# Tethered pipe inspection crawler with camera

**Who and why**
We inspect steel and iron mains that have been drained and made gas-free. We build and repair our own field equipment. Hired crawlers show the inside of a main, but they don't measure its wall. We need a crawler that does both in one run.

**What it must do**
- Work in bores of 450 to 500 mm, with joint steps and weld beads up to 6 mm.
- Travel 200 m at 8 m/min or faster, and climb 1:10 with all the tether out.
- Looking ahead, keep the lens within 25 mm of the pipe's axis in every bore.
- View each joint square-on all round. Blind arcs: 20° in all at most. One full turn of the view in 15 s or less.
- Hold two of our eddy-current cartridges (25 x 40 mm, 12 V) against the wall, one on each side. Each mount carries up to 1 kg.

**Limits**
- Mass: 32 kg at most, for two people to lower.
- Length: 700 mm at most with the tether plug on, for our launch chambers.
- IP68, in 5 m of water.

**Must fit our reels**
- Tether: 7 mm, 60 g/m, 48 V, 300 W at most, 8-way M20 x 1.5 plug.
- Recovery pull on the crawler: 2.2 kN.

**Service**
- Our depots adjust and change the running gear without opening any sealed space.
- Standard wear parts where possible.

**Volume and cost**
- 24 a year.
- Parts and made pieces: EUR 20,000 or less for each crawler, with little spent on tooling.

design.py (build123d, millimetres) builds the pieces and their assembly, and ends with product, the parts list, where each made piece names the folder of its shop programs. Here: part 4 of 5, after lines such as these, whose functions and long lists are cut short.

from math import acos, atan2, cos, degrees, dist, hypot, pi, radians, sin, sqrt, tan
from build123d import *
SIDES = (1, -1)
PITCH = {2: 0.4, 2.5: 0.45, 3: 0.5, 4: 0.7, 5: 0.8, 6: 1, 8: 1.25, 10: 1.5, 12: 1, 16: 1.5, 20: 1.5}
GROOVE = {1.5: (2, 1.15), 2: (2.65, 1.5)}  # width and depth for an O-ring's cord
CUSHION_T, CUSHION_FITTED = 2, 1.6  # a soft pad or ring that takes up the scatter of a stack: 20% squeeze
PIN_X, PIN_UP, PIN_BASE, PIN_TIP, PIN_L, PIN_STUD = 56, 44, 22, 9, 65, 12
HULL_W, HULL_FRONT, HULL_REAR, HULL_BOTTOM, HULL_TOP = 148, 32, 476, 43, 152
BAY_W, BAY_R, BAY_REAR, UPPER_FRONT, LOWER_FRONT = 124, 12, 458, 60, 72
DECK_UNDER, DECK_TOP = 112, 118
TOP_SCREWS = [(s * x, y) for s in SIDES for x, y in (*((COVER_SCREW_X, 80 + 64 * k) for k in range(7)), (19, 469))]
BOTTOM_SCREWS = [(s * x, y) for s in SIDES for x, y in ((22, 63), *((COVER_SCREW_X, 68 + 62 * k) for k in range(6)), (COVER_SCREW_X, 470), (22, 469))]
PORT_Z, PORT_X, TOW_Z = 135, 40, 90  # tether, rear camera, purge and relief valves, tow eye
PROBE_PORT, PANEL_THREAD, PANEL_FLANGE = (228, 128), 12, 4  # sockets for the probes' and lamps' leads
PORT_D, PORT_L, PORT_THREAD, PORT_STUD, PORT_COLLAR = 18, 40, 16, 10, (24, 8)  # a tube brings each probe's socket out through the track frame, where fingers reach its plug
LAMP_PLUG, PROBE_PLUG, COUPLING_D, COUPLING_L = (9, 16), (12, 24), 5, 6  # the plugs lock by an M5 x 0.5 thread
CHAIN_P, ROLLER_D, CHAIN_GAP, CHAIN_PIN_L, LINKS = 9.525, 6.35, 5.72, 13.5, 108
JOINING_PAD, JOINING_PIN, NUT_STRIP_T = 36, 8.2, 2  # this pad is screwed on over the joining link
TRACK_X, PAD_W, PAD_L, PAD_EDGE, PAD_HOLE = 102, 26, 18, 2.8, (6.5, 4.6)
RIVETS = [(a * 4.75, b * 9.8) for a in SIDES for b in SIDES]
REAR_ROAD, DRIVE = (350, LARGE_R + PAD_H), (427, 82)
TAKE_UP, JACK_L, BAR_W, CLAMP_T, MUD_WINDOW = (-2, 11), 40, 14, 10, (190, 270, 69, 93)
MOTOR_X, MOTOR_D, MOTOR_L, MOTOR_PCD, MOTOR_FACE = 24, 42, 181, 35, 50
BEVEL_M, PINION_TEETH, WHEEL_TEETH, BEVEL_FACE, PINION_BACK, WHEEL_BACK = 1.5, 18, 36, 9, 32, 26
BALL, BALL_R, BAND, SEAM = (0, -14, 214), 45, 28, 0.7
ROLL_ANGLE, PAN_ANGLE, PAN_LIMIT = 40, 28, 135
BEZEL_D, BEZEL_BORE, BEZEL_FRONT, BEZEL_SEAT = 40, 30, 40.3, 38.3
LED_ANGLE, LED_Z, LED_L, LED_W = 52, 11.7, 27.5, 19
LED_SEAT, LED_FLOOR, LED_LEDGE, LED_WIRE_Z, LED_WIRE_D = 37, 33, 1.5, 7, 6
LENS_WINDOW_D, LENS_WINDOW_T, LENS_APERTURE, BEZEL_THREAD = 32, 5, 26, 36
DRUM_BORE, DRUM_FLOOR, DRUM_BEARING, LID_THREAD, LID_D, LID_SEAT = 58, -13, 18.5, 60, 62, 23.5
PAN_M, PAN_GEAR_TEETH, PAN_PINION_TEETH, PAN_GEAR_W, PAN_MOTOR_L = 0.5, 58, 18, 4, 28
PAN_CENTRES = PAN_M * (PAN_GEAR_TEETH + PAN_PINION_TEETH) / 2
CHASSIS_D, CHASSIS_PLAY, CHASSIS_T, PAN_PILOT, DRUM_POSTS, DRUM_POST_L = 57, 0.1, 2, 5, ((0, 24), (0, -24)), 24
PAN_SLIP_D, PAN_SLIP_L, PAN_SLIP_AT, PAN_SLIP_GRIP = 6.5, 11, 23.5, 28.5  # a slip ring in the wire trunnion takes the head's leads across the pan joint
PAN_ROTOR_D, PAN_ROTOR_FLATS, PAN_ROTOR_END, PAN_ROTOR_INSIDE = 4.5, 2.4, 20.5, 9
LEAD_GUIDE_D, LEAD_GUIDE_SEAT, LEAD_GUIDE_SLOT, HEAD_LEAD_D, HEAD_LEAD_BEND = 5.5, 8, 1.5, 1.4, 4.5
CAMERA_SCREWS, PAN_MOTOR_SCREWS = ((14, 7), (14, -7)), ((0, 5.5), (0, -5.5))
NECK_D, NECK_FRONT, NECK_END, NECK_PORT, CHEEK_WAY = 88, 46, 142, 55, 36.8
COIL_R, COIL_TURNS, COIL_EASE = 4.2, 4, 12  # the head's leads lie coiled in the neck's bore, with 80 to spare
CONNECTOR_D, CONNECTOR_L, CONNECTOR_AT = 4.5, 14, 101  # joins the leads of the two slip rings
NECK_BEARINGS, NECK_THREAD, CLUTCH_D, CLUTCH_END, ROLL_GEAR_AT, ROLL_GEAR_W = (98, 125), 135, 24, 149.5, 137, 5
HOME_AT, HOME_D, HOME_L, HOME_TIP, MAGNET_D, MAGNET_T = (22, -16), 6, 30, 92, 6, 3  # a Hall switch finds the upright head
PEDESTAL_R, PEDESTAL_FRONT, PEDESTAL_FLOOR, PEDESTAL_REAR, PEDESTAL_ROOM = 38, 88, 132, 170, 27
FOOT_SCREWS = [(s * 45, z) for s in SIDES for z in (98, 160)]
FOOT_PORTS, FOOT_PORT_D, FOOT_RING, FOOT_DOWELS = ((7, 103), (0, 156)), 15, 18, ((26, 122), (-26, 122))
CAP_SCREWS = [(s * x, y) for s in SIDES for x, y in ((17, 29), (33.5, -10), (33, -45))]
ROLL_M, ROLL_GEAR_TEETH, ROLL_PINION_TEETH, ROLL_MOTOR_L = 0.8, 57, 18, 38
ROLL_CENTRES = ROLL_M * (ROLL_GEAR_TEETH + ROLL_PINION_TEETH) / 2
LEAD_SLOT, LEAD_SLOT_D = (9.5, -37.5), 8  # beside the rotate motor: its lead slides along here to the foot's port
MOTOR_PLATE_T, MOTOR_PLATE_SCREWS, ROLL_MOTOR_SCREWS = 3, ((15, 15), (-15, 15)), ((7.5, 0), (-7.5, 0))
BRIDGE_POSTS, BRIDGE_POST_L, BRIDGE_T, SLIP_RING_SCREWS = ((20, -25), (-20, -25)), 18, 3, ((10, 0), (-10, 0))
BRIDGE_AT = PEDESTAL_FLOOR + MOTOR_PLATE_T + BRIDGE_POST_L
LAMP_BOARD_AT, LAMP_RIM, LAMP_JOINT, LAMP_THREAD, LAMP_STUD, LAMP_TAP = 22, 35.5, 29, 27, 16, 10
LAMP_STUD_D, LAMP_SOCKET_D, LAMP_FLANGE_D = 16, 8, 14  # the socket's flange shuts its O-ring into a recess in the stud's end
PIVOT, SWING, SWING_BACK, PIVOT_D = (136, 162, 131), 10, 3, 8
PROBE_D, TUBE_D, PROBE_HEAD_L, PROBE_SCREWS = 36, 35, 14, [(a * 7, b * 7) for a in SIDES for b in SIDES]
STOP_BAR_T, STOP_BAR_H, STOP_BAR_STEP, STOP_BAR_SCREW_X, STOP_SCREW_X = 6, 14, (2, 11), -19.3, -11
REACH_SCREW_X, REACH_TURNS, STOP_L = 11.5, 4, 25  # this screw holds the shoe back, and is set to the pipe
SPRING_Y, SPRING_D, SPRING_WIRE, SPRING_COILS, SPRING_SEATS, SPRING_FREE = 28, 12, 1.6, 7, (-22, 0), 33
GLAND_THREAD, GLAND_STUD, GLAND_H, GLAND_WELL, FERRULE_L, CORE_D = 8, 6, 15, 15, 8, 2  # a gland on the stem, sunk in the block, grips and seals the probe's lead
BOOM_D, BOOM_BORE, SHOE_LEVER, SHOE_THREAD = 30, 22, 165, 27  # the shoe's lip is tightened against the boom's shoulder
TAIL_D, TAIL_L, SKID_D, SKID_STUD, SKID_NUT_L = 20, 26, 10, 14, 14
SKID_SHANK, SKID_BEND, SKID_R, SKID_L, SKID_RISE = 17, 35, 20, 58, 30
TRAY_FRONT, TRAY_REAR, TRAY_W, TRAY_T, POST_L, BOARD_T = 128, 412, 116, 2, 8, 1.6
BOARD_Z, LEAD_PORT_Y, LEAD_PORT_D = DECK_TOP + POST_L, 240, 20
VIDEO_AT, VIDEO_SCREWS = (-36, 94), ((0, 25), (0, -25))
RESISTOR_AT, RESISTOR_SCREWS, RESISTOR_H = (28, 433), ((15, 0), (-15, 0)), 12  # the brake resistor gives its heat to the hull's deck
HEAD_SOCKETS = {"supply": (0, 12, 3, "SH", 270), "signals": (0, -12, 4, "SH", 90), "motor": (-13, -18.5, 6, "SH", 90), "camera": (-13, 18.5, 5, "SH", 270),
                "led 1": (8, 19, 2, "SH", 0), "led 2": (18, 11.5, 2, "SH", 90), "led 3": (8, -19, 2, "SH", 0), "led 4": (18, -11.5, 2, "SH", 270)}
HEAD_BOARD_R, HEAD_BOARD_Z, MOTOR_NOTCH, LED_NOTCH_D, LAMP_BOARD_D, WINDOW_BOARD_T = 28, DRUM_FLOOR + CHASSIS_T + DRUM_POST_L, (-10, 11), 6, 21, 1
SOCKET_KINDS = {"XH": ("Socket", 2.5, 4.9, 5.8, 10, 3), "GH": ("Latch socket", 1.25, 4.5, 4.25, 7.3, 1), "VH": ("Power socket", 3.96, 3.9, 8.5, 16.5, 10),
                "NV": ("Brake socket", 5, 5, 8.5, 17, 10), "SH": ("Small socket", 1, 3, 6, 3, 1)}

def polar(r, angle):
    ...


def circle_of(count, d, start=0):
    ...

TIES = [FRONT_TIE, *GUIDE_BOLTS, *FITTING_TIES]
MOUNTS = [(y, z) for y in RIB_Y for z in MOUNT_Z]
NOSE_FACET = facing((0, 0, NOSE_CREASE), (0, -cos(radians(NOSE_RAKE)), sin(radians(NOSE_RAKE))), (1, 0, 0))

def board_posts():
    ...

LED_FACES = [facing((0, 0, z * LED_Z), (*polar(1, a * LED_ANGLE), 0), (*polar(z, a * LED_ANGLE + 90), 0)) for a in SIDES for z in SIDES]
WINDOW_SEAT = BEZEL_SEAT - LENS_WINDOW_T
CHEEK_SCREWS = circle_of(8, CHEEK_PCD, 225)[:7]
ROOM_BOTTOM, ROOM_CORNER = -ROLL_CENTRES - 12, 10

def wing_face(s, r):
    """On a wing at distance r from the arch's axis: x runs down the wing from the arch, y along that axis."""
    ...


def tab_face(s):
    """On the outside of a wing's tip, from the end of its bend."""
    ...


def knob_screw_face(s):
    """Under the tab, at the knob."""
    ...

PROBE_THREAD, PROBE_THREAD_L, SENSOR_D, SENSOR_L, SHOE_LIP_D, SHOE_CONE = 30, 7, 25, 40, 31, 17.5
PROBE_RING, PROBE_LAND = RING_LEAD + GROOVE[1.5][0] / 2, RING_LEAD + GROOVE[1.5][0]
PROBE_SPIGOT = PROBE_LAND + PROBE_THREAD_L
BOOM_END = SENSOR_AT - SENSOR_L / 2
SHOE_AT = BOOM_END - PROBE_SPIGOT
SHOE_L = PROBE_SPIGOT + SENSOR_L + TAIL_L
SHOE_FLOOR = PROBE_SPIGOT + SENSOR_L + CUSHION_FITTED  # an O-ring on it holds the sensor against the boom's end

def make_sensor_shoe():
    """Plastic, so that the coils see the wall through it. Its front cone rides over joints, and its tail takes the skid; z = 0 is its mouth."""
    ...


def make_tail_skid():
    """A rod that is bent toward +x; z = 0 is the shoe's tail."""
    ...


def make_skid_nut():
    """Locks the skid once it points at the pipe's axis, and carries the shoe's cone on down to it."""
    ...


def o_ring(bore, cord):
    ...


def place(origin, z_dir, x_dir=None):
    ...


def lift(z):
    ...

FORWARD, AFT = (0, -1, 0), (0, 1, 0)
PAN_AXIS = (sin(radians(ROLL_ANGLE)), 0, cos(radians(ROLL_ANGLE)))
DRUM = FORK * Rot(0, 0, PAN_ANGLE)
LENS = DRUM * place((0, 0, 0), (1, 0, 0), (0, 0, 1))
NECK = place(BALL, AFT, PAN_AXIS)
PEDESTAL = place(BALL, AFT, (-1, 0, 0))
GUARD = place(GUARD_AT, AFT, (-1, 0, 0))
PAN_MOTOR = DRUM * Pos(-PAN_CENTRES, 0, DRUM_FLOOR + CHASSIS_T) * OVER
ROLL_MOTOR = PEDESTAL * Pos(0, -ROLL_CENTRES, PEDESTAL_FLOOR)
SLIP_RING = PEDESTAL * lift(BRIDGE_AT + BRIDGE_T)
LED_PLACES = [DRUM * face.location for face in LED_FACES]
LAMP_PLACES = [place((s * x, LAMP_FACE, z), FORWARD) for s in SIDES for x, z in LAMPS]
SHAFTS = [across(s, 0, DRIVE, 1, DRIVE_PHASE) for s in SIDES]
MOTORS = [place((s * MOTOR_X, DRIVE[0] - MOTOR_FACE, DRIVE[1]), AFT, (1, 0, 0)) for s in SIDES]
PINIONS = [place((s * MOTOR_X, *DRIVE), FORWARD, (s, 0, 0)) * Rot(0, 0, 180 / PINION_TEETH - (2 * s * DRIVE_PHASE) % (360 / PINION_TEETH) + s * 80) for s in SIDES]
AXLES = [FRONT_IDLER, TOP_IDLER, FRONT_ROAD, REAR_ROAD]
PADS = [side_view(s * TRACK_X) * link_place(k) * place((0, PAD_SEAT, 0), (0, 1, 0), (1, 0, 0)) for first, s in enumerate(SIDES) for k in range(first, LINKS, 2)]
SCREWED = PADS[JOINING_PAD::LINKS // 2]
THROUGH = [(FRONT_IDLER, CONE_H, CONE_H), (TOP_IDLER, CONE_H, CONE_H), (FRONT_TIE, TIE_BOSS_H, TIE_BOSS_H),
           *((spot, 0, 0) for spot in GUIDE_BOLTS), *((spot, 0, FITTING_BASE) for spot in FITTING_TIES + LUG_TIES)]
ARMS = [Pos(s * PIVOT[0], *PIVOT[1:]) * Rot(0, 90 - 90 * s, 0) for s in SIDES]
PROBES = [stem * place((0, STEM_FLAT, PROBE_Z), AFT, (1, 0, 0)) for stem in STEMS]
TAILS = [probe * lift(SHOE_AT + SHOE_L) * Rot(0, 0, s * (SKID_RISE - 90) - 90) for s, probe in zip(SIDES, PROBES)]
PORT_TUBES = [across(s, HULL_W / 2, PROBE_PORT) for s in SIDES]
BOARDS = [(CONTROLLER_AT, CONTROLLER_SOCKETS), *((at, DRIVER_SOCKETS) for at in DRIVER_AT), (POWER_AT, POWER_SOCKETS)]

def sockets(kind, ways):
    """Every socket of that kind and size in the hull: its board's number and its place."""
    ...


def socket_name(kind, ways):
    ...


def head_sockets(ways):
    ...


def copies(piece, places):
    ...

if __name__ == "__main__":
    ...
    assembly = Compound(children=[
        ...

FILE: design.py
        *copies(o_ring(21, CUSHION_T), [probe * lift(SHOE_AT + SHOE_FLOOR - CUSHION_FITTED / 2) for probe in PROBES]),  # Sensor cushion
        *copies(make_sensor_shoe(), [probe * lift(SHOE_AT) for probe in PROBES]),  # Sensor shoe
        *copies(make_tail_skid(), TAILS),  # Tail skid
        *copies(make_skid_nut(), TAILS),  # Skid nut
    ])

    # ------------------------------------------------------------ names

    def every(name, count):
        return [f"{name}-{k + 1}" for k in range(count)]

    def of(k, *names):
        """The copies on side k (0 right, 1 left): a name, or a name and how many each side has."""
        counted = [(name, 1) if isinstance(name, str) else name for name in names]
        return [f"{name}-{k * count + i + 1}" for name, count in counted for i in range(count)]

    def one(*names):
        return of(0, *names)

    def point(frame, *spot):
        return list((frame * Pos(*spot)).position)

    def heading(frame, *way):
        return list(((frame * Pos(*way)).position - frame.position).normalized())

    def made(material, finish, *names):
        return {name: {"folder": name.lower().replace(" ", "_"), "material": material, "finish": finish} for name in names}

    def standard(size, *names, finish="stainless steel"):
        return {name: {"bought": size, "finish": finish} for name in names}

    def unit(name, bought, material, finish, grams, *threads, **more):
        return {name: {"bought": bought, "material": material, "finish": finish, "grams": grams, **({"threads": list(threads)} if threads else {}), **more}}

    def thread(male, d, pitch, z0, z1, at=(0, 0)):
        return {"male": male, "d": d, "pitch": pitch, "from": [*at, z0], "to": [*at, z1]}

    def thread_in(frame, d, pitch, z0, z1, at=(0, 0)):
        return {"male": False, "d": d, "pitch": pitch, "from": point(frame, *at, z0), "to": point(frame, *at, z1)}

    def coupling(male):
        return thread(male, COUPLING_D, 0.5, PANEL_FLANGE, PANEL_FLANGE - COUPLING_L - (not male))

    ALU, STAINLESS, BRASS = "aluminium 6061-T6", "stainless steel 303", "brass C360"
    BLACK, GREY, BRIGHT, RUBBER = "#1d1d21 anodised aluminium", "#89938e anodised aluminium", "aluminium", "black rubber"
    HANDS, PAD_COUNT = ("right", "left"), LINKS // 2
    HULL_SIZES = sorted({(kind, n) for _, table in BOARDS for _, _, n, kind in table.values()})
    HEAD_SIZES = sorted({(kind, n) for _, _, n, kind, _ in HEAD_SOCKETS.values()})

    pieces = {
        **made(ALU, BLACK, "Hull", "Bottom cover", "Side cover", "Seal carrier", "Port tube", "Track spacer", "Jack block", "Clamp bar", "Pedestal", "Pedestal cap", "Neck", "Upright", "Lamp bracket", "Lamp body", "Knob",
               "Arm", "End block", "Lower link", "Pivot bracket", "Collar", "Inner plate", "Outer plate", "Strap"),
        **made(ALU, "#2b2926 anodised aluminium", "Probe tube"),
        **made("aluminium 7075-T6", "#3a3d45 anodised aluminium", "Stop bar"),
        **made(ALU, GREY, "Drum", "Drum lid", "Cheek"),
        **made(ALU, "#6c6a62 anodised aluminium", "Small cone", "Large cone", "Tie boss"),
        **made(ALU, "#6b6c72 anodised aluminium", "Lamp bezel"),
        **made(ALU, "#c9ccd0 anodised aluminium", "Top cover", "Frame spacer", "Lens bezel", "Probe head"),
        **made(ALU, BRIGHT, "Motor bracket", "Motor plate", "Bridge", "Chassis", "Bearing spacer"),
        **made("aluminium 5052-H32", BLACK, "Guard"), **made("aluminium 5052-H32", BRIGHT, "Tray"),

        **made(BRASS, "brass", "Nose", "Fitting", "Stem", "Skid nut", "Pan gear", "Rotate gear"),
        **made("stainless steel 420", "stainless steel", "Output shaft", "Neck sleeve"),
        **made(STAINLESS, "stainless steel", "Nose pin", "Shaft cap", "Drive sprocket", "Idler", "Road wheel", "Gear trunnion", "Wire trunnion",
               "Pan pinion", "Rotate pinion", "Clutch hub", "Pivot pin"),
        **made("stainless steel 304", "stainless steel", "Pad plate", "Nut strip", "Arm spring", "Tail skid"),
        **made("acetal (POM)", "black plastic", "Wear cap", "Chain guide", "Ground guide", "Ramp guide", "Sensor shoe", "Lead guide"),
        **made("rubber NBR", "#666b68 rubber", "Pad"), **made("acrylic", "#fbf8cf plastic", "LED window"),
        **made("FR4", "green", "Controller board", "Driver board", "Power board", "Head board"), **made("FR4", "white", "Lamp board", "Window board"),
        **standard("ISO4762 M6x35", "Upper nose screw"), **standard("ISO4762 M6x20", "Lower nose screw"), **standard("ISO4762 M6x40", "Mount screw"),
        **standard("ISO4762 M5x16", "Bracket screw"), **standard("ISO4762 M5x12", "Strap screw"), **standard(f"ISO4762 M4x{STOP_L}", "Reach screw"), **standard("ISO4762 M4x14", "Cheek screw"),
        **standard("ISO4762 M4x8", "Resistor screw"),
        **standard("ISO4762 M4x16", "Top screw", "Foot screw", "Upright screw"), **standard("ISO4762 M4x12", "Side screw", "Carrier screw", "Lamp bracket screw", "Stop bar screw"),
        **standard("ISO4762 M3x8", "Board screw", "Tray screw", "Video screw", "Bridge screw"), **standard("ISO4762 M3x10", "Cap screw"),
        **standard("ISO4762 M3x16", "Probe screw"), **standard("ISO4762 M3x25", "Block screw"),
        **standard("ISO4762 M2.5x6", "Slip ring screw", "Head board screw"), **standard("ISO4762 M2x3", "Trunnion screw"), **standard("ISO4762 M2x4", "Pad screw"),
        **standard("ISO7380 M6x45", "Axle bolt", "Road bolt"), **standard("ISO7380 M6x40", "Tie bolt"), **standard("ISO7380 M6x35", "Fitting bolt"), **standard("ISO7380 M6x30", "Guide bolt"),
        **standard("ISO7380 M5x12", "Shaft screw"), **standard("ISO7380 M5x8", "Clip screw"), **standard("ISO7380 M4x25", "Motor screw"), **standard("ISO7380 M4x8", "Link screw"),
        **standard("ISO7380 M4x12", "Bottom screw"), **standard("ISO7380 M4x10", "Guard screw"),
        **standard("ISO10642 M4x10", "Knob screw"), **standard("ISO10642 M3x8", "Motor plate screw", "Wear cap screw"), **standard("ISO10642 M2x6", "Rotate motor screw"), **standard("ISO10642 M2x5", "Pan motor screw", "Camera screw"),
        **standard("ISO4026 M4x4", "Stem screw"), **standard(f"ISO4026 M4x{STOP_L}", "Stop screw"), **standard(f"ISO4026 M5x{JACK_L}", "Jack screw"),
        **standard("ISO4026 M5x8", "Pivot screw"), **standard("ISO4026 M6x6", "Grease plug"), **standard("ISO4032 M5", "Jack nut"), **standard("ISO4035 M4", "Reach nut", finish="brass"),
        **standard("ISO7040 M6", "Track nut", "Road nut"), **standard("ISO4032 M4", "Stop nut"), **standard("ISO7089 M4", "Stop bar washer", finish="brass"),
        **standard("ISO2338 5x20", "Ramp dowel"), **standard("ISO2338 5x12", "Bracket dowel"), **standard("ISO2338 3x10", "Foot dowel"), **standard("ISO2338 3x8", "Cheek dowel"), **standard("ISO2338 3x5", "Stop pin"),
        **standard("RIVET 2x2", "Rivet"), **standard("STANDOFF M3x8", "Standoff"), **standard("MAGNET 6x3", "Home magnet", finish="nickel"),
        # The wheel bearings run wet and are stainless 2RS, the others ZZ, all with C3 play
        **standard("BEARING 6002", "Shaft bearing inner", "Shaft bearing outer"), **standard("BEARING 6900", "Wheel bearing inner", "Wheel bearing outer"),
        **standard("BEARING 6804", "Neck bearing inner", "Neck bearing outer"), **standard("BEARING 6800", "Drum bearing inner", "Drum bearing outer"),
        **standard("BEARING 6000", "Pinion bearing inner", "Pinion bearing outer"),
        **{name: {"bought": f"ORING {size}", "material": "rubber NBR", "finish": RUBBER} for name, size in {
            "Side cover seal": "55x2", "Carrier seal": "29.5x1.5", "Shaft O-ring": "14.5x1.5", "Foot seal": "18x2", "Cheek seal": "10x1.5", "Trunnion seal": "19x1.5",
            "Drum O-ring": "11.5x1.5", "Lid seal": "59.5x1.5", "Lens seal": "28x1.5", "Probe seal": "27.5x1.5", "Neck O-ring": "22x1.5",
            "Lamp socket seal": "8x1.5", "Port seal": "16x1.5", "Probe face seal": "10x1.5", "Shoe seal": "24.5x1.5", "Sleeve seal": "17.5x1.5", "Trunnion O-ring": "6x1.5", "Sensor cushion": "21x2"}.items()},
        **unit("Top seal", "O-ring cord 2 mm, endless, 1040 long", "rubber NBR", RUBBER, 4), **unit("Bottom seal", "O-ring cord 2 mm, endless, 1015 long", "rubber NBR", RUBBER, 4),
        **unit("Cap seal", "O-ring cord 2 mm, endless, 230 long", "rubber NBR", RUBBER, 1), **unit("Lamp gasket", "flat gasket 25 x 22 x 1", "silicone", "white rubber", 0.2),
        **unit("Shaft lip seal", "rotary shaft seal 15 x 24 x 5, pressure type", "rubber NBR", RUBBER, 3), **unit("Neck lip seal", "rotary shaft seal 25 x 35 x 5, pressure type", "rubber NBR", RUBBER, 5),
        **unit("Lead gland", "cable gland M8 for 3 to 5 mm cable, IP68 to 5 bar, with strain relief and O-ring", BRASS, "nickel", 8, thread(True, GLAND_THREAD, 1.25, 0, -GLAND_STUD)),
        **unit("Lead ferrule", "crimp ferrule 6.4 x 8, on the lead's jacket and aramid braid under the gland", "copper", "nickel", 1),
        **unit("Lead bush", "cable sealing bush 9.2 x 8, for a 2 mm lead", "rubber NBR", RUBBER, 0.5),
        **unit("Slip ring sleeve", "silicone tube 7.8 x 11.3, 8 long", "silicone", "white rubber", 0.5), **unit("Feeler", "polyurethane round cord 3 mm, 33 long", "TPU", "#9a9c98 plastic", 0.3),
        **unit("Tray grommet", "open grommet 24 x 20", "rubber NBR", RUBBER, 0.8), **unit("Lead clip", "rubber-lined P-clip 4 mm, M5", "stainless steel 304", "black paint", 1),
        **unit("Window bond", "elastic polyurethane sealant, 0.6 bond line", "TPU", "#9a9c98 plastic", 0.3), **unit("Lead potting", "polyurethane potting compound", "TPU", "black plastic", 0.1),
        **unit("Wheel key", "parallel key DIN 6885 A 4 x 4 x 14", "steel C45", "steel", 1.6), **unit("Sprocket key", "parallel key DIN 6885 A 4 x 4 x 16", STAINLESS, "stainless steel", 1.9),
        **unit("Pinion key", "parallel key DIN 6885 A 3 x 3 x 12", "steel C45", "steel", 0.8),
        **unit("Shaft lock washer", "wedge lock washer pair M5, 5.4 x 9 x 1.8", "stainless steel 316", "stainless steel", 0.6),
        **unit("Cheek plug", "taper plug DIN 906 M8 x 1, short, with sealant", STAINLESS, "stainless steel", 1.5, thread(True, 8, 1, 0, -5)),
        # The two chains are alike; they stand one link apart, so each has a name of its own
        **unit("Right chain", "roller chain 06B-1 stainless, 108 links with a joining link, bent lugs drilled to order, right track", "stainless steel 304", "#77777a steel", 620),
        **unit("Left chain", "roller chain 06B-1 stainless, 108 links with a joining link, bent lugs drilled to order, left track", "stainless steel 304", "#77777a steel", 620),
        **unit("Bevel wheel", "bevel gear module 1.5, 36 teeth, hardened", "case-hardening steel 16MnCr5", "blackened steel", 130),
        **unit("Bevel pinion", "bevel gear module 1.5, 18 teeth, hardened", "case-hardening steel 16MnCr5", "blackened steel", 28),
        **unit("Track motor", TRACK_MOTOR := "DC motor 48 V 60 W 3000 rpm, geared 33:1, with encoder and spring-applied brake 0.1 Nm, coil 48 V 5 W", "steel C45", "#2a2a2d paint", 1050,
               *(thread(False, 4, 0.7, 0, -9, spot) for spot in circle_of(4, MOTOR_PCD, 45))),
        **unit("Track motor output", TRACK_MOTOR, "steel C45", "steel", 24),
        **unit("Rotate motor", ROTATE_MOTOR := "geared DC motor 12 V 2 W, 20 mm, 16 rpm 0.3 Nm, with encoder", "steel C45", "steel", 48,
               *(thread(False, 2, 0.4, 0, -4, spot) for spot in ROLL_MOTOR_SCREWS)),
        **unit("Rotate motor output", ROTATE_MOTOR, "steel C45", "steel", 2),
        **unit("Pan motor", PAN_DRIVE := "geared DC motor 12 V 1 W, 16 mm, 16 rpm 0.15 Nm, with encoder", "steel C45", "steel", 24,
               *(thread(False, 2, 0.4, 0, -4, spot) for spot in PAN_MOTOR_SCREWS)),
        **unit("Pan motor output", PAN_DRIVE, "steel C45", "steel", 1),
        **unit("Slip ring housing", SLIP := "capsule slip ring 12.5 mm, 12 ways, 2 A", "PC", "black plastic", 8), **unit("Slip ring rotor", SLIP, "PC", "black plastic", 3),
        **unit("Pan slip ring housing", PAN_SLIP := "miniature capsule slip ring 6.5 mm, 8 ways, 1 A, gold contacts", "PC", "black plastic", 1), **unit("Pan slip ring rotor", PAN_SLIP, "PC", "black plastic", 0.5),
        **unit("Neck connector", "round in-line plug and socket 4.5 x 14, keyed and latched, 8 ways, 1 A", "PA6", "black plastic", 0.4),
        **unit("Camera", "camera module 1080p, 3x optical zoom and motor focus, serial control, 12 V 2 W", "PC", "#141418 plastic", 30,
               *(thread_in(place((-11, 0, 0), (-1, 0, 0), (0, 0, 1)), 2, 0.4, 0, -4, spot) for spot in CAMERA_SCREWS)),
        **unit("Rear camera", "sealed rear camera M16 with LED ring and O-ring, 12 V 1.5 W", "stainless steel 316", "stainless steel", 45, thread(True, 16, 1.5, 0, -26)),
        **unit("Video link", "two-wire video link module, 12 V 3 W", ALU, BRIGHT, 45),
        **unit("Brake resistor", "thick-film brake resistor 10 ohm, SOT-227, for up to 100 W on a heat sink", "PBT-GF30", "black plastic", 30),
        **unit("Wall sensor", "eddy-current sensor cartridge 25 x 40, with a ring of side-looking coils, 12 V 0.5 W", "PC", "blue plastic", 40),
        **unit("Home switch", "Hall switch cartridge 6 x 30, with lead, 5 V 0.03 W", "PC", "black plastic", 2),
        **unit("Lens window", "sapphire window 32 x 5", "glass", "clear", 16), **unit("Lamp glass", "glass window 25 x 2.5", "glass", "clear", 3),
        **unit("Reflector", "LED reflector 21 mm", "PC", "white plastic", 1), **unit("Lamp thermal pad", "soft thermal gap pad 21 x 7 x 2, 3 W/mK", "silicone", "grey rubber", 1.8),
        **unit("Tether socket", "bulkhead socket M20, 8 ways, 48 V 10 A, IP68, with O-ring", "stainless steel 316", "stainless steel", 70, thread(True, 20, 1.5, 0, -20), thread(True, 20, 1.5, 5, 17)),
        **unit("Tether plug", "tether plug, 8 ways, 48 V 10 A, IP68, with bend guard", "stainless steel 316", "stainless steel", 130, thread(False, 20, 1.5, 7, 17)),
        **unit("Tow eye", "eye bolt DIN 580 M10", "stainless steel 316", "stainless steel", 110, thread(True, 10, 1.5, 0, -17)),
        **unit("Purge valve", "purge valve M8, with O-ring", "stainless steel 316", "stainless steel", 8, thread(True, 8, 1.25, 0, -6)),
        **unit("Relief valve", "pressure relief valve M8, opens at 0.7 bar, with O-ring", "stainless steel 316", "stainless steel", 8, thread(True, 8, 1.25, 0, -6)),
        **unit("Grease nipple", "grease nipple DIN 3405 M6", STAINLESS, "stainless steel", 2, thread(True, 6, 1, 0, -6)),
        **unit("Hull socket", "panel socket M12, screw-locked, 4 ways, 1 A, IP68, with O-ring", "stainless steel 316", "stainless steel", 9, thread(True, PANEL_THREAD, 1, 0, -7), coupling(False)),
        **unit("Lamp socket", "panel socket M8 with a 14 mm flange, screw-locked, 4 ways, 1 A, IP68", "stainless steel 316", "stainless steel", 5, thread(True, LAMP_SOCKET_D, 1.25, 0, -7), coupling(False)),
        **unit("Probe plug", "screw-locked plug for 4.5 mm cable, 4 ways, 1 A, IP68", "PA6", "black plastic", 9, coupling(True)),
        **unit("Lamp plug", "screw-locked plug for 3 mm cable, 4 ways, 1 A, IP68", "PA6", "black plastic", 3, coupling(True)),
        **unit("Bridge post", "hex spacer M3 x 18, male and female", BRASS, "nickel", 4, thread(True, 3, 0.5, 0, -7), thread(False, 3, 0.5, BRIDGE_POST_L, BRIDGE_POST_L - 8)),
        **unit("Drum post", "hex spacer M2.5 x 24, male and female", BRASS, "nickel", 3, thread(True, 2.5, 0.45, 0, -6), thread(False, 2.5, 0.45, DRUM_POST_L, DRUM_POST_L - 8)),
        **unit("Lamp nut", "lock nut M16 x 1.5 for cable glands, 20 across flats, 5 high", STAINLESS, "stainless steel", 6, thread(False, LAMP_STUD_D, 1.5, 0, 5)),
        **unit("Clutch nut", "thin nut M24 x 1", STAINLESS, "stainless steel", 16, thread(False, CLUTCH_D, 1, 0, 5)),
        **unit("Trunnion nut", "thin nut M10 x 0.75", STAINLESS, "stainless steel", 1.4, thread(False, 10, 0.75, 0, 2.5)),
        **unit("Rotate clutch spring", "wave washer 24.4 x 31 x 0.7, free 1.85, fitted 1.5, 400 N", "stainless spring steel 301", "stainless steel", 1.6),
        **unit("Pan clutch spring", "disc spring DIN 2093 B20, 20 x 10.2 x 0.8, free 1.35, fitted 1.1, 470 N", "stainless spring steel 301", "stainless steel", 1.5),
        **unit("Pan clutch washer", "shim washer DIN 988 10 x 13 x 1", STAINLESS, "stainless steel", 0.4),
        **{socket_name(kind, n): {"bought": f"JST {kind} header and plug, {n} ways, {SOCKET_KINDS[kind][5]} A", "material": "PA6", "finish": "white plastic",
                                  "grams": round(SOCKET_KINDS[kind][1] * SOCKET_KINDS[kind][4] * n / 100, 2)} for kind, n in HULL_SIZES + HEAD_SIZES},
    }
    for name, threads in {
        "Nose": [thread_in(NOSE_FACET.location, 8, 1.25, 0, -PIN_STUD - 2, (s * PIN_X, PIN_UP)) for s in SIDES], "Nose pin": [thread(True, 8, 1.25, -2.5, -PIN_STUD)],
        "Drum": [thread(False, LID_THREAD, 0.75, LID_SEAT, DRUM_BEARING + 0.8), thread_in(Plane.YZ.location, BEZEL_THREAD, 0.75, BEZEL_SEAT, WINDOW_SEAT + 1.2)],
        "Drum lid": [thread(True, LID_THREAD, 0.75, DRUM_BEARING, LID_SEAT - 1.3)], "Lens bezel": [thread(True, BEZEL_THREAD, 0.75, WINDOW_SEAT + 1.4, BEZEL_SEAT - 1.1)],
        "Lamp body": [thread(True, LAMP_THREAD, 1, LAMP_RIM, LAMP_JOINT + 1.5), thread(True, LAMP_STUD_D, 1.5, -LAMP_STUD, -4)],
        "Lamp bezel": [thread(False, LAMP_THREAD, 1, LAMP_JOINT, LAMP_RIM - 0.2)],
        "Neck": [thread(True, 20, 1, NECK_END, NECK_THREAD)], "Stop bar": [thread(False, 4, 0.7, 0, STOP_BAR_T, (STOP_SCREW_X, 0))],
        "Clutch hub": [thread(False, 20, 1, CLUTCH_END, NECK_THREAD), thread(True, CLUTCH_D, 1, CLUTCH_END, ROLL_GEAR_AT + ROLL_GEAR_W + 1)],
        "Probe head": [thread(True, PROBE_THREAD, 1, PROBE_HEAD_L + PROBE_SPIGOT, PROBE_HEAD_L + PROBE_LAND)],
        "Sensor shoe": [thread(False, SHOE_THREAD, 1, PROBE_LAND, PROBE_SPIGOT), thread(False, SKID_D, 1.5, SHOE_L, SHOE_L - SKID_STUD - 2.5)],
        "Tail skid": [thread(True, SKID_D, 1.5, -SKID_STUD, SKID_SHANK - 1)], "Skid nut": [thread(False, SKID_D, 1.5, 0, SKID_NUT_L)],
        "Hull": [thread_in(tube, PORT_THREAD, 1, -GROOVE[1.5][1], (BAY_W - HULL_W) / 2) for tube in PORT_TUBES], "Port tube": [thread(True, PORT_THREAD, 1, -PORT_STUD, -2)],
        "Probe tube": [thread(False, PROBE_THREAD, 1, PROBE_HEAD_L + PROBE_LAND, PROBE_HEAD_L + PROBE_SPIGOT), thread(True, SHOE_THREAD, 1, BOOM_END, SHOE_AT + PROBE_LAND)],
    }.items():
        pieces[name]["threads"] = threads

    # ------------------------------------------------------------ what moves

    WHEEL_NAMES = ("front idler", "top idler", "front road wheel", "rear road wheel")
    CHAINS = one("Right chain", "Left chain")

    def wheels_of(k):
        return of(k, ("Idler", 2), ("Road wheel", 2))

    def wheel_rings(k, n, ring_name):
        return of(4 * k + n, (f"Wheel bearing {ring_name}", 2))

    def swinging(k):
        return of(k, "Arm", "Pivot pin", "Pivot screw", "Strap", "Strap screw", ("Lead clip", 2), ("Clip screw", 2), "Collar", "Lower link", "Link screw", "Feeler", "End block", ("Block screw", 2),
                  "Lead gland", "Lead ferrule", "Stem", "Stem screw", "Probe head", "Probe face seal", "Lead bush", ("Probe screw", 4), "Probe seal", "Probe tube", "Shoe seal", "Wall sensor", "Sensor shoe",
                  "Sensor cushion", "Tail skid", "Skid nut")

    SMALL_SOCKETS = [name for kind, n in HEAD_SIZES for name in every(socket_name(kind, n), len(head_sockets(n)))]
    SOCKETS = [(f"{socket_name(*size)}-{i + 1}", board) for size in HULL_SIZES for i, (board, _) in enumerate(sockets(*size))]
    BOARD_NAMES = one("Controller board", ("Driver board", 2), "Power board")

    # The rotate gear slips on its hub at 1.9 Nm and the pan gear at 0.8 Nm; both stand as fast to the fork
    bodies = {
        "hull": one("Hull"),
        "fork": one("Neck", "Neck sleeve", "Sleeve seal", "Neck O-ring", "Home magnet", ("Neck bearing inner", 2), "Bearing spacer",
                    "Clutch hub", "Rotate gear", "Rotate clutch spring", "Clutch nut", "Slip ring rotor", "Slip ring sleeve", "Neck connector", "Pan slip ring housing", "Trunnion O-ring",
                    ("Cheek", 2), ("Cheek screw", 4), ("Cheek dowel", 4), ("Cheek seal", 2), ("Cheek plug", 2), "Wire trunnion", "Gear trunnion", "Stop pin", ("Trunnion seal", 2),
                    ("Trunnion screw", 2 * len(CHEEK_SCREWS)), ("Drum bearing inner", 2), "Pan clutch washer", "Pan gear", "Pan clutch spring", "Trunnion nut"),
        "drum": one("Drum", "Drum lid", "Lid seal", ("Drum bearing outer", 2), ("Drum O-ring", 2), "Chassis", "Pan motor", ("Pan motor screw", 2), "Camera", ("Camera screw", 2), ("Drum post", 2),
                    "Head board", "Lead guide", "Pan slip ring rotor", ("Head board screw", 2), "Lens seal", "Lens window", "Lens bezel", ("Window board", 4), ("LED window", 4), ("Window bond", 4), ("Lead potting", 4)) + SMALL_SOCKETS,
        "rotate pinion": one("Rotate motor output", "Rotate pinion"),
        "pan pinion": one("Pan motor output", "Pan pinion"),
    }
    joints = [
        {"name": "rotate", "type": "hinge", "on": "hull", "moves": "fork", "at": BALL, "axis": AFT},
        {"name": "pan", "type": "hinge", "on": "fork", "moves": "drum", "at": BALL, "axis": PAN_AXIS, "range": [-PAN_LIMIT - PAN_ANGLE, PAN_LIMIT - PAN_ANGLE]},
        {"name": "rotate pinion", "type": "hinge", "on": "hull", "moves": "rotate pinion", "at": point(ROLL_MOTOR, 0, 0, 0), "axis": AFT},
        {"name": "pan pinion", "type": "hinge", "on": "drum", "moves": "pan pinion", "at": point(PAN_MOTOR, 0, 0, 0), "axis": PAN_AXIS},
    ]
    couples = [
        {"follows": "rotate pinion", "drive": "rotate", "ratio": -ROLL_GEAR_TEETH / ROLL_PINION_TEETH, "between": one("Rotate pinion", "Rotate gear")},
        {"follows": "pan pinion", "drive": "pan", "ratio": PAN_GEAR_TEETH / PAN_PINION_TEETH, "between": one("Pan pinion", "Pan gear")},
    ]
    drives = [
        {"joint": "rotate", "by": one("Rotate motor", "Rotate motor output"), "rated": 0.8, "peak": 1.2, "speed": 30},
        {"joint": "pan", "by": one("Pan motor", "Pan motor output"), "rated": 0.4, "peak": 0.6, "speed": 30},
    ]
    joins = [
        *([post, "Tray-1", "press"] for post in every("Standoff", len(board_posts()))),
        *([name, BOARD_NAMES[board], "solder"] for name, board in SOCKETS), *([name, "Head board-1", "solder"] for name in SMALL_SOCKETS),
        *([pad, plate, "overmould"] for pad, plate in zip(every("Pad", LINKS), every("Pad plate", LINKS))),
        *([name, "Motor bracket-1", "press"] for name in every("Bracket dowel", 2)), *([name, "Top cover-1", "press"] for name in every("Foot dowel", 2)),
        *([name, "Neck-1", "press"] for name in every("Cheek dowel", 4)), [*one("Stop pin", "Gear trunnion"), "press"], [*one("Neck lip seal", "Pedestal"), "press"],
        [*one("Slip ring sleeve", "Neck"), "press"], [*one("Slip ring rotor", "Slip ring sleeve"), "press"], [*one("Home magnet", "Neck"), "glue"], [*one("Home switch", "Pedestal"), "glue"],
        [*one("Rotate pinion", "Rotate motor output"), "glue"], [*one("Pan pinion", "Pan motor output"), "glue"],  # the flats drive; retaining compound keeps them on
        ["Drum bearing outer-1", "Drum lid-1", "glue"], ["Drum bearing outer-2", "Drum-1", "glue"],  # a shoulder holds each one way, retaining compound the other
        [*one("Lead guide", "Head board"), "press"], [*one("Pan slip ring housing", "Trunnion O-ring"), "press"],
        *([name, "Drum-1", "glue"] for name in one(("Window board", 4), ("Window bond", 4), ("Lead potting", 4))), *([*of(n, "LED window", "Window bond"), "glue"] for n in range(4)),
    ]
    springs, stops = [], []
    for k, (s, hand) in enumerate(zip(SIDES, HANDS)):
        track, pinion, outrigger, reach = f"{hand} track", f"{hand} pinion", f"{hand} outrigger", f"{hand} reach"
        bodies[track] = of(k, "Output shaft", "Bevel wheel", "Wheel key", "Sprocket key", "Drive sprocket", ("Shaft cap", 2), ("Shaft lock washer", 2), ("Shaft screw", 2), ("Shaft bearing inner", 2))
        bodies[pinion] = of(k, "Track motor output", "Pinion key", "Bevel pinion", "Pinion bearing inner")
        bodies[outrigger], bodies[reach] = swinging(k), of(k, "Reach screw")
        joints += [
            {"name": track, "type": "hinge", "on": "hull", "moves": track, "at": [s * TRACK_X, *DRIVE], "axis": [1, 0, 0]},
            {"name": pinion, "type": "hinge", "on": "hull", "moves": pinion, "at": point(MOTORS[k], 0, 0, 0), "axis": AFT},
            {"name": outrigger, "type": "hinge", "on": "hull", "moves": outrigger, "at": [s * PIVOT[0], *PIVOT[1:]], "axis": [0, 0, -s], "range": [-SWING_BACK, SWING],
             "after": {reach: 360 * REACH_TURNS}},
            {"name": reach, "type": "screw", "on": "hull", "moves": reach, "at": point(ARMS[k], REACH_SCREW_X, 0, 0), "axis": FORWARD, "pitch": PITCH[4], "range": [0, 360 * REACH_TURNS],
             "holds_by": of(k, "Reach nut", "Reach screw")},
        ]
        couples.append({"follows": pinion, "drive": track, "ratio": s * WHEEL_TEETH / PINION_TEETH, "between": of(k, "Bevel pinion", "Bevel wheel")})
        # 0.19 Nm x 33 x 2, less losses; 45 rpm on 24 teeth is 10.4 m/min. A comparator on the driver holds the peak to 2.5 A.
        drives.append({"joint": track, "by": of(k, "Track motor", "Track motor output"), "rated": 8, "peak": 12, "speed": 270})
        for n, (name, wheel, spot) in enumerate(zip(WHEEL_NAMES, wheels_of(k), AXLES)):
            bodies[f"{hand} {name}"] = [wheel, *wheel_rings(k, n, "outer")]
            joints.append({"name": f"{hand} {name}", "type": "hinge", "on": "hull", "moves": f"{hand} {name}", "at": [s * TRACK_X, *spot], "axis": [1, 0, 0]})
            couples.append({"follows": f"{hand} {name}", "drive": track, "between": [wheel, *of(k, "Drive sprocket")], "belt": CHAINS[k]})
            joins += [[ring_name, wheel, "press"] for ring_name in wheel_rings(k, n, "outer")]
        joins += [[name, *of(k, "Output shaft"), "press"] for name in of(k, ("Shaft bearing inner", 2))]
        joins += [[*of(k, "Shaft lip seal", "Seal carrier"), "press"], [*of(k, "Tray grommet"), "Tray-1", "press"]]
        joins += [[*of(k, "Lead bush", "Probe head"), "press"], [*of(k, "Feeler", "Lower link"), "glue"]]
        joins += [[*of(k, "Bevel pinion", "Track motor output"), "glue"], [*of(k, "Pinion bearing outer"), "Motor bracket-1", "press"], [*of(k, "Ramp dowel", "Ramp guide"), "press"]]
        springs.append({"copy": of(k, "Arm spring")[0], "from": ["hull", point(ARMS[k], SPRING_SEATS[0], SPRING_Y, 0)], "to": [outrigger, point(ARMS[k], SPRING_SEATS[1], SPRING_Y, 0)]})
        stops += [{"joint": outrigger, "at": -SWING_BACK, "between": of(k, "Arm", "Stop screw")}, {"joint": outrigger, "at": SWING, "between": of(k, "Arm", "Fitting")}]

    # ------------------------------------------------------------ order of assembly

    UP, DOWN = (0, 0, 1), (0, 0, -1)

    def put(names, way=None, travel=30):
        return {"put": names, **({"from": list(way), "travel": travel} if way else {})}

    def each(names, way, travel=30):
        """One after the other, all from the same side."""
        return [put(one(name) if isinstance(name, (str, tuple)) else name, way, travel) for name in names]

    def aside(name, steps, way, travel):
        """Built on the bench, then put in as one."""
        return [{"group": name, "steps": steps}, put([f"@{name}"], way, travel)]

    def bearing(name, n):
        return [f"{name} bearing inner-{n}", f"{name} bearing outer-{n}"]

    SHAFT_END_PARTS = ("Shaft cap", "Shaft lock washer", "Shaft screw")

    def motor_steps():
        steps = [put(one("Motor bracket")), put(every("Bracket dowel", 2), UP)]
        for k, pinion in enumerate(PINIONS):
            keyside = heading(pinion, 1, 0, 0)
            steps += [put(bearing("Pinion", k + 1), AFT), put(of(k, "Track motor", "Track motor output"), FORWARD, 40), put(of(k, ("Motor screw", 4)), AFT),
                      put(of(k, "Pinion key"), keyside, 10), put(of(k, "Bevel pinion"), AFT)]
        return steps

    def side_cover_steps(k, out, back):
        keyside = heading(SHAFTS[k], 1, 0, 0)
        shaft = [put(of(k, "Output shaft")), put(bearing("Shaft", 2 * k + 1), back, 40), put(bearing("Shaft", 2 * k + 2), out, 60)]
        carrier = [put(of(k, "Seal carrier")), *each([of(k, "Carrier seal"), [f"Shaft O-ring-{2 * k + 1}"]], back, 10), *each([[f"Shaft O-ring-{2 * k + 2}"], of(k, "Shaft lip seal")], out, 15),
                   put(of(k, "Grease nipple"), UP), put(of(k, "Grease plug"), DOWN)]
        return [put(of(k, "Side cover")), put(of(k, "Side cover seal"), back), *aside(f"{HANDS[k]} shaft", shaft, out, 60), *aside(f"{HANDS[k]} carrier", carrier, out, 50),
                put(of(k, ("Carrier screw", 4)), out), put(of(k, "Wheel key", "Sprocket key"), keyside, 10),
                *each([of(k, "Bevel wheel"), *(of(2 * k, name) for name in SHAFT_END_PARTS)], back)]

    def pad_steps(n, fasteners):
        way = heading(PADS[n], 0, 0, 1)
        return [*aside(f"pad {n + 1}", [put(of(n, "Pad plate")), put(of(n, "Pad"), way, 12)], way, 12), put(fasteners, way, 6)]

    def chain_steps(k):
        """The pads are riveted on while the chain lies open on the bench; the last is screwed on once it is joined, into strips that slide in from the sides."""
        pads = [n for n in range(k * PAD_COUNT, (k + 1) * PAD_COUNT) if n % PAD_COUNT != JOINING_PAD]
        loose = [put([CHAINS[k]]), *(step for i, n in enumerate(pads, k * len(pads)) for step in pad_steps(n, of(i, ("Rivet", len(RIVETS)))))]
        nuts = [put([strip], heading(SCREWED[k], 0, s, 0), 10) for strip, s in zip(of(k, ("Nut strip", 2)), SIDES)]
        return [{"group": f"{HANDS[k]} padded chain", "steps": loose}, {"put": [f"@{HANDS[k]} padded chain"], "in_place": "opened"},
                *nuts, *pad_steps(k * PAD_COUNT + JOINING_PAD, of(k, ("Pad screw", len(RIVETS))))]

    def track_steps(k, out, back):
        jack = [put(of(2 * k, "Clamp bar")), *each([of(k, "Jack screw"), of(k, "Jack nut")], AFT, 45)]
        steps = [put(of(k, "Inner plate")), put(of(k, ("Frame spacer", len(TIES)), "Jack block") + of(2 * k + 1, "Clamp bar"), out), *aside(f"{HANDS[k]} jack", jack, out, 30),
                 put(of(k, "Ground guide", "Chain guide"), out), *aside(f"{HANDS[k]} ramp", [put(of(k, "Ramp guide")), put(of(k, "Ramp dowel"), out)], out, 30), put(of(k, "Drive sprocket"), out)]
        for n, wheel in enumerate(wheels_of(k)):
            first = 8 * k + 2 * n + 1
            steps += aside(f"{HANDS[k]} {WHEEL_NAMES[n]} with bearings", [put([wheel]), put(bearing("Wheel", first), out, 10), put(bearing("Wheel", first + 1), back, 10)], out, 30)
        hubs = of(k, ("Small cone", 4), ("Large cone", 4), ("Tie boss", 2))
        reach = [put(of(k, "Reach screw")), *each([of(k, "Reach nut"), of(k, "Stop bar washer")], AFT)]
        fitting = [put(of(k, "Fitting")), *each([of(k, name) for name in ("Stop bar", "Stop bar screw", "Stop screw", "Stop nut")], FORWARD), *aside(f"{HANDS[k]} reach screw", reach, FORWARD, 30)]
        return [*steps, put(of(k, "Outer plate"), out), put(hubs[::2] + of(k, "Pivot bracket"), out), put(hubs[1::2], back), *aside(f"{HANDS[k]} fitting", fitting, out, 30),
                put(of(k, ("Axle bolt", 2), "Tie bolt", ("Guide bolt", 4), ("Fitting bolt", 4)), out, 60), put(of(k, ("Track nut", len(THROUGH))), back),
                put(of(k, ("Road bolt", 2)), back, 60), put(of(k, ("Road nut", 2)), out), *chain_steps(k)]

    def outrigger_steps(k, out):
        probe = [put(of(k, "Probe head")), put(of(k, "Probe face seal", "Lead bush"), FORWARD, 15), *each([of(k, "Probe seal"), of(k, "Probe tube")], AFT)]
        arm = [put(of(k, "Arm")), put(of(k, "End block"), FORWARD), put(of(k, ("Block screw", 2)), (1, 0, 0)), *each([of(k, "Strap"), of(k, "Strap screw")], DOWN),
               *aside(f"{HANDS[k]} stem", [put(of(k, "Stem")), *each([of(k, "Lead ferrule"), of(k, "Lead gland")], UP, 20)], DOWN, 45),
               put(of(k, "Stem screw"), (1, 0, 0)), *aside(f"{HANDS[k]} probe", probe, AFT, 30), put(of(k, ("Probe screw", 4)), FORWARD), put(of(k, "Lower link"), AFT, 170),
               put(of(k, "Link screw", "Feeler"), DOWN), *each([of(k, name) for name in ("Collar", "Shoe seal", "Wall sensor")], AFT, 60),
               *aside(f"{HANDS[k]} shoe", [put(of(k, "Sensor shoe")), put(of(k, "Sensor cushion"), FORWARD, 60)], AFT, 60),
               *aside(f"{HANDS[k]} skid", [put(of(k, "Tail skid")), put(of(k, "Skid nut"), FORWARD)], AFT, 20)]
        return [put(of(k, "Arm spring"), out), *aside(f"{HANDS[k]} arm", arm, out, 60), *each([of(k, "Pivot pin"), of(k, ("Lead clip", 2)), of(k, ("Clip screw", 2))], UP, 100),
                *each([of(k, "Pivot screw"), of(k, "Probe plug")], out, 50)]

    LID_SIDE, GEAR_SIDE, SIGHT = PAN_AXIS, [-v for v in PAN_AXIS], heading(LENS, 0, 0, 1)
    chassis_steps = [put(one("Chassis")), *each([one("Pan motor", "Pan motor output"), "Camera"], LID_SIDE), *each([one(("Pan motor screw", 2), ("Camera screw", 2)), "Pan pinion"], GEAR_SIDE)]
    lid_steps = [put(one("Drum lid")), *each(["Lid seal", ["Drum O-ring-1"]], LID_SIDE, 10), put(bearing("Drum", 1), GEAR_SIDE)]

    def cheek_steps(k, way):
        return [put(of(k, "Cheek")), put(of(k, "Cheek seal", "Trunnion seal"), way, 10), put(of(k, "Cheek plug"), AFT)]

    def window_steps(n):
        out = heading(LED_PLACES[n], 0, 0, 1)
        return [put(of(n, "Window board"), out), {"put": of(n, "Lead potting"), "in_place": "poured"}, put(of(n, "LED window"), out), {"put": of(n, "Window bond"), "in_place": "poured"}]

    # The drum stays open until it hangs on the neck and every lead is plugged in. The pan slip ring's long leads are led through lid, trunnion, cheek and neck as these go on.
    # Their spare length brings the connector out behind the pedestal, where it is plugged together; it is coiled into the neck as the rotate slip ring goes in
    drum_steps = [
        put(one("Drum")), *(step for n in range(len(LED_PLACES)) for step in window_steps(n)),
        put(["Drum O-ring-2"], GEAR_SIDE, 10), put(bearing("Drum", 2), LID_SIDE, 60), put(one("Gear trunnion"), GEAR_SIDE), put(one("Stop pin"), GEAR_SIDE),
        *each(["Pan clutch washer", "Pan gear", "Pan clutch spring", "Trunnion nut"], LID_SIDE, 60), *aside("chassis", chassis_steps, LID_SIDE, 60), put(every("Drum post", 2), LID_SIDE, 60),
        *aside("head board", [put(one("Head board")), put(SMALL_SOCKETS, LID_SIDE, 10), put(one("Lead guide"), GEAR_SIDE, 20)], LID_SIDE, 40), put(every("Head board screw", 2), LID_SIDE),
        *each(["Lens seal", "Lens window", "Lens bezel"], SIGHT), *aside("gear cheek", cheek_steps(1, LID_SIDE), GEAR_SIDE, 30), put(of(1, ("Trunnion screw", len(CHEEK_SCREWS))), GEAR_SIDE),
    ]
    wire_steps = [*cheek_steps(0, GEAR_SIDE), *aside("wire trunnion", [put(one("Wire trunnion")), put(one("Trunnion O-ring"), LID_SIDE, 10)], GEAR_SIDE, 30),
                  put(of(0, ("Trunnion screw", len(CHEEK_SCREWS))), LID_SIDE)]
    neck_steps = [put(one("Neck")), *each([one("Sleeve seal", "Slip ring sleeve", "Home magnet"), "Neck sleeve", "Neck O-ring"], AFT, 60),
                  put(of(0, ("Cheek dowel", 2)), LID_SIDE), put(of(1, ("Cheek dowel", 2)), GEAR_SIDE)]
    rotate_steps = [put(one("Motor plate")), put(one("Rotate motor", "Rotate motor output"), FORWARD), *each([("Rotate motor screw", 2), "Rotate pinion"], AFT)]
    camera_steps = [
        put(one("Pedestal")), put(every("Foot seal", 2), DOWN, 10), put(one("Neck lip seal"), FORWARD), put(bearing("Neck", 1), AFT, 90), *aside("neck", neck_steps, FORWARD, 80),
        *each(["Bearing spacer", bearing("Neck", 2), "Home switch"], AFT, 90), *aside("rotate drive", rotate_steps, AFT, 90),
        *each([("Motor plate screw", 2), ("Bridge post", 2), "Clutch hub", "Rotate gear", "Rotate clutch spring", "Clutch nut", "Bridge", ("Bridge screw", 2)], AFT, 60),
        *aside("open drum", drum_steps, GEAR_SIDE, 80), put(of(1, ("Cheek screw", 2)), GEAR_SIDE), put(one("Pan slip ring housing", "Pan slip ring rotor"), LID_SIDE, 15), *aside("lid", lid_steps, LID_SIDE, 30),
        *aside("wire cheek", wire_steps, LID_SIDE, 30), put(of(0, ("Cheek screw", 2)), LID_SIDE), put(one("Neck connector"), AFT, 80), *each([one("Slip ring housing", "Slip ring rotor"), ("Slip ring screw", 2)], AFT, 60),
        *aside("pedestal cap", [put(one("Pedestal cap")), put(one("Cap seal"), FORWARD, 10)], AFT, 20), put(every("Cap screw", len(CAP_SCREWS)), AFT),
    ]

    tray_steps = [put(one("Tray")), put(every("Standoff", len(board_posts())), DOWN), put(every("Tray grommet", 2), UP)]
    for n, board in enumerate(BOARD_NAMES):
        tray_steps += aside(f"board {n + 1}", [put([board]), put([name for name, on in SOCKETS if on == n], UP)], UP, 20)
    # The camera and the lamps' sockets go on the cover first, and their leads are plugged in before it is screwed down
    cover_steps = [put(one("Top cover")), put(one("Top seal"), DOWN, 10), put(one(("Lamp bracket", 2), ("Foot dowel", 2)) + every("Hull socket", 6)[2:], UP), put(every("Lamp bracket screw", 4), DOWN),
                   *aside("camera", camera_steps, UP, 70), put(every("Foot screw", len(FOOT_SCREWS)), UP)]

    order = [put(one("Hull")), *aside("motors", motor_steps(), DOWN, 90), put(every("Bracket screw", 2), UP, 50)]
    OUTWARD = [((s, 0, 0), (-s, 0, 0)) for s in SIDES]
    for k, (out, back) in enumerate(OUTWARD):
        order += [*aside(f"{HANDS[k]} side cover", side_cover_steps(k, out, back), out, 60), put(of(k, ("Side screw", 6), "Port seal"), out), *each([of(k, "Port tube"), of(k, "Hull socket")], out)]
    order += [
        *aside("bottom cover", [put(one("Bottom cover")), put(one("Bottom seal"), UP, 10)], DOWN, 20), put(every("Bottom screw", len(BOTTOM_SCREWS)), DOWN),
        *aside("tray", tray_steps + [put(every("Board screw", len(board_posts())), UP)], UP, 50), *each([one("Video link", "Brake resistor"), one(("Tray screw", 4), ("Video screw", 2), ("Resistor screw", 2))], UP, 50),
        put(one("Tether socket", "Rear camera", "Purge valve", "Relief valve", "Tow eye"), AFT, 40),
        *aside("top cover", cover_steps, UP, 20), put(every("Top screw", len(TOP_SCREWS)), UP),
    ]
    for k, (out, back) in enumerate(OUTWARD):
        order += [put(of(k, "Upright"), UP, 90), put(of(k, ("Upright screw", 2)), out, 18),
                  put(of(k, ("Track spacer", len(MOUNTS))), out), *aside(f"{HANDS[k]} track unit", track_steps(k, out, back), out, 60),
                  put(of(k, ("Mount screw", len(MOUNTS))), out, 55), *each([of(2 * k + 1, name) for name in SHAFT_END_PARTS], out)]
    for n in range(len(LAMP_PLACES)):
        lamp = [put(of(n, "Lamp body")), *each([of(n, name) for name in ("Lamp thermal pad", "Lamp board", "Reflector", "Lamp gasket", "Lamp glass", "Lamp bezel")], FORWARD),
                *each([of(n, "Lamp socket seal"), of(n, "Lamp socket")], AFT)]
        order += [*aside(f"lamp {n + 1}", lamp, FORWARD, 30), put(of(n, "Lamp nut"), AFT, 13), put(of(n, "Lamp plug"), AFT, 8), put(of(n + 4, "Lamp plug"), UP, 8)]
    guard_steps = [put(one("Guard")), put(one("Wear cap"), UP)]
    for k, s in enumerate(SIDES):
        guard_steps += [put(of(k, "Wear cap screw"), heading(GUARD * wing_face(-s, 0).location, 0, 0, 1)), put(of(k, "Knob"), heading(GUARD * tab_face(-s).location, 0, 0, 1)),
                        put(of(k, "Knob screw"), heading(GUARD * knob_screw_face(-s).location, 0, 0, 1), 15)]
    order += [
        *aside("guard", guard_steps, UP, 60), *(put(of(k, ("Guard screw", 2)), heading(GUARD * wing_face(-s, 0).location, 0, 0, 1)) for k, s in enumerate(SIDES)),
        *aside("nose", [put(one("Nose")), put(every("Nose pin", 2), NOSE_FACET.z_dir)], FORWARD, 40), put(one(("Upper nose screw", 2), ("Lower nose screw", 2)), FORWARD, 40),
        *outrigger_steps(0, OUTWARD[0][0]), *outrigger_steps(1, OUTWARD[1][0]), put(one("Tether plug"), AFT),
    ]

    # ------------------------------------------------------------ cables

    def run(body, frame, *points):
        """Points along a cable, each a place and a direction in that frame."""
        return [[body, point(frame, *spot), heading(frame, *way)] for spot, way in points]

    def cable(d, *runs, finish=RUBBER):
        return {"d": d, "finish": finish, "through": [stop for part in runs for stop in part]}

    def fixed(*points):
        return run("hull", Pos(), *points)

    def plug(board, name):
        at, table = BOARDS[board]
        return Vector(at[0] + table[name][0], at[1] + table[name][1], BOARD_Z + BOARD_T + SOCKET_KINDS[table[name][3]][4])

    def jumper(a, b, d=3, finish=RUBBER):
        """From one socket over to another, under the top cover."""
        way, r = (b - a).normalized(), 3.3 * d
        return cable(d, fixed((a, UP), (a + way * r + (0, 0, r), way), (b - way * r + (0, 0, r), way), (b, DOWN)), finish=finish)

    def into(end, way, d=3):
        """The last bend down into a socket."""
        return fixed((end - Vector(way) * 3.3 * d + (0, 0, 3.3 * d), way), (end, DOWN))

    LOOP_LOW, LOOP_HIGH = 140.5, 147.5

    def u_turn(x0, x1, y, z):
        """Forward along x0, round, and back along x1 at height z."""
        r = (x1 - x0) / 2
        return fixed(((x0 + r, y - abs(r), (LOOP_LOW + z) / 2), (r, 0, 0)), ((x1, y, z), AFT))

    def head_plug(name):
        x, y, _, kind, opens = HEAD_SOCKETS[name]
        wide, high = SOCKET_KINDS[kind][3:5]
        return Vector(x, y, HEAD_BOARD_Z + BOARD_T + high / 2) + Vector(*polar(wide / 2, opens)), (*polar(-1, opens), 0)

    def coil(y):
        """A quarter turn apart, from the connector along the neck's bore; it opens out and closes again over a long half turn."""
        end, count = NECK_PORT + 6.5, 4 * COIL_TURNS

        def eased(n, quarters):
            return sin(pi / 2 * min(1, n / quarters))

        def at(n):
            r = abs(y) + (COIL_R - abs(y)) * eased(min(n, count - n), 1.5)
            along = COIL_EASE * (1 + sqrt(eased(n, 2)) - sqrt(eased(count - n, 2))) + (CONNECTOR_AT - end - 2 * COIL_EASE) * n / count
            return Vector(*polar(r, 90 * (n + y / abs(y))), CONNECTOR_AT - along)

        return [(at(n), at(n + 0.01) - at(n) if 0 < n < count else DOWN) for n in range(count + 1)]

    def head_lead(y, name):
        """Three or four wires in a PTFE sleeve: from the rotate slip ring to the connector, on to the pan slip ring, and from its rotor to the head board. No length crosses a joint."""
        (end, way), top = head_plug(name), PAN_SLIP_AT + PAN_SLIP_L
        tail = run("fork", NECK, ((0, y, BRIDGE_AT + BRIDGE_T - 33), DOWN), ((0, y, CONNECTOR_AT + CONNECTOR_L), DOWN))
        in_fork = run("fork", NECK, *coil(y)) + run("fork", NECK * Pos(0, y), ((6.5, 0, NECK_PORT), (1, 0, 0)), ((CHEEK_WAY - 6.5, 0, NECK_PORT), (1, 0, 0)), ((CHEEK_WAY, 0, NECK_PORT - 6.5), DOWN),
                                                    ((top + HEAD_LEAD_BEND, 0, HEAD_LEAD_BEND), DOWN), ((top, 0, 0), (-1, 0, 0)))
        in_drum = run("drum", DRUM, ((0, y, PAN_ROTOR_END), DOWN), ((0, y + way[1] * (PAN_ROTOR_END - end.Z), end.Z), way), (end, way))
        return [cable(HEAD_LEAD_D, length, finish="orange plastic") for length in (tail, in_fork, in_drum)]

    # The tether ends at its plug; its grip is shackled to the tow eye, which takes the pull. Leads from the top cover have a loop, so that it lifts 100.
    # Rails: 48 V, 7 A from the tether, fused at 8 A on the power board; both tracks at their peak, their brakes' coils and the full 12 V rail take 6.1 A.
    #        The stop button on the reel cuts the 48 V, and with it all drives; the brakes then grip. All leads are wired pin for pin.
    #        What the motors return when they brake or are towed goes into the brake resistor: a chopper on the power board holds the rail under 54.5 V, with up to 5.4 A.
    #        12 V, 3 A from the 36 to 160 V converter on the power board, with a resettable fuse on the controller for each lamp, each probe, the head and the video link.
    #        5 V, 0.1 A from a regulator each on the controller and head boards.
    # Track motors with their encoders and brakes: one driver board each, which limits the motor to 2.5 A and feeds the coil that holds its brake off, fed from the power board and steered by the controller.
    # Rotate motor, its encoder and the home switch: bridge and inputs on the controller, leads through the pedestal's foot.
    # Pan motor and encoder, camera with zoom and focus, and window LEDs: head board, fed with 0.7 A through the rotate slip ring, neck, cheek and pan slip ring. Pan homes on its stop pin, below the clutch's torque.
    # Lamps: switched on the controller. Wall sensors: controller inputs, each behind 10 k and a clamp. Each has a lead that unplugs outside the hull.
    # Inclinometer and pressure sensor: on the controller. Both cameras: video link, and from there a pair of the tether.
    cables = [
        cable(3, fixed(((-3, HULL_REAR - 20, PORT_Z), FORWARD), (plug(3, "supply") + (0, 10, 10), FORWARD), (plug(3, "supply"), DOWN)), finish="red plastic"),
        cable(3, fixed(((3, HULL_REAR - 20, PORT_Z), FORWARD)), into(plug(3, "tether"), FORWARD)),
        cable(3, fixed(((*RESISTOR_AT, DECK_TOP + RESISTOR_H), UP), ((RESISTOR_AT[0], RESISTOR_AT[1] - 12, plug(3, "brake").Z + 10), FORWARD)), into(plug(3, "brake"), FORWARD), finish="red plastic"),
        jumper(plug(3, "controller"), plug(0, "power")),
        cable(3, fixed(((VIDEO_AT[0], VIDEO_AT[1] + 10, DECK_TOP + 16), UP), ((VIDEO_AT[0] + 1, VIDEO_AT[1] + 21, DECK_TOP + 28), AFT)), into(plug(0, "video"), AFT)),
        cable(2, fixed(((-PORT_X, HULL_REAR - 26, PORT_Z), FORWARD), ((-59, 415, PORT_Z + 4), FORWARD), ((-59, 135, PORT_Z + 4), FORWARD), ((VIDEO_AT[0] - 12, VIDEO_AT[1] - 2, DECK_TOP + 25), FORWARD),
                       ((VIDEO_AT[0] - 12, VIDEO_AT[1] - 11, DECK_TOP + 16), DOWN))),
        cable(2, run("hull", PEDESTAL, ((7.5, -ROLL_CENTRES - 6, FOOT_PORTS[0][1]), (5, -4, 0)), ((LEAD_SLOT[0], ROOM_BOTTOM, FOOT_PORTS[0][1]), (0, -1, 0))),
              fixed(((-LEAD_SLOT[0], BALL[1] + FOOT_PORTS[0][1], HULL_TOP - 2), DOWN), ((-LEAD_SLOT[0], 81, LOOP_LOW), FORWARD)), u_turn(-LEAD_SLOT[0], 30, 84, LOOP_LOW), into(plug(0, "rotate"), AFT, 2)),
        cable(2.5, run("hull", SLIP_RING, ((0, 0, 2), UP), ((0, -9, 11), (0, -1, 0))), run("hull", PEDESTAL, ((0, ROOM_BOTTOM, FOOT_PORTS[1][1] + 1), (0, -1, -0.1))), fixed(((0, 142, HULL_TOP - 2), (0, -0.1, -1)), ((0, 131, LOOP_LOW), FORWARD)),
              u_turn(0, 20, 105, LOOP_HIGH), into(plug(0, "head"), (-0.6, 0.8, 0), 2.5)),
        cable(1.5, run("hull", PEDESTAL, ((*HOME_AT, HOME_TIP + HOME_L), UP), ((*HOME_AT, PEDESTAL_FLOOR + 6), UP), ((14, -22, PEDESTAL_FLOOR + 16), (-0.7, -0.6, 0.2)), ((4, ROOM_BOTTOM, FOOT_PORTS[1][1] - 3), (0, -1, 0.1))),
              fixed(((-4, 139, HULL_TOP - 2), DOWN), ((-4, 130, LOOP_LOW), FORWARD)), u_turn(-4, 26, 100, LOOP_HIGH - 3), into(plug(0, "home"), (-0.5, 0.85, 0), 1.5)),
        *head_lead(0.8, "supply"), *head_lead(-0.8, "signals"),
        cable(1.2, run("drum", DRUM, ((4 - PAN_CENTRES, -6.4, HEAD_BOARD_Z + 3), FORWARD), head_plug("motor")), finish="red plastic"),
        cable(1.2, run("drum", DRUM, ((-9, 9, 2), (-1, 0, 0)), ((-13, 9, 6), UP), ((-13, 9, HEAD_BOARD_Z - 1), UP), head_plug("camera"))),
    ]
    for n, face in enumerate(LED_FACES):
        side, level = SIDES[n // 2], SIDES[n % 2]
        rise = (*polar(HEAD_BOARD_R - 1.8, side * (LED_ANGLE + 2 * level)), HEAD_BOARD_Z - 0.5)
        cables.append(cable(1, run("drum", DRUM * face.location, ((0, LED_WIRE_Z - LED_Z, LED_FLOOR), DOWN), ((0, LED_WIRE_Z - LED_Z, LED_FLOOR - 3), DOWN)),
                            run("drum", DRUM, ((*polar(HEAD_BOARD_R - 1.8, side * LED_ANGLE), level * LED_WIRE_Z + 3.8), UP), (rise, UP), head_plug(f"led {n + 1}")), finish="red plastic"))
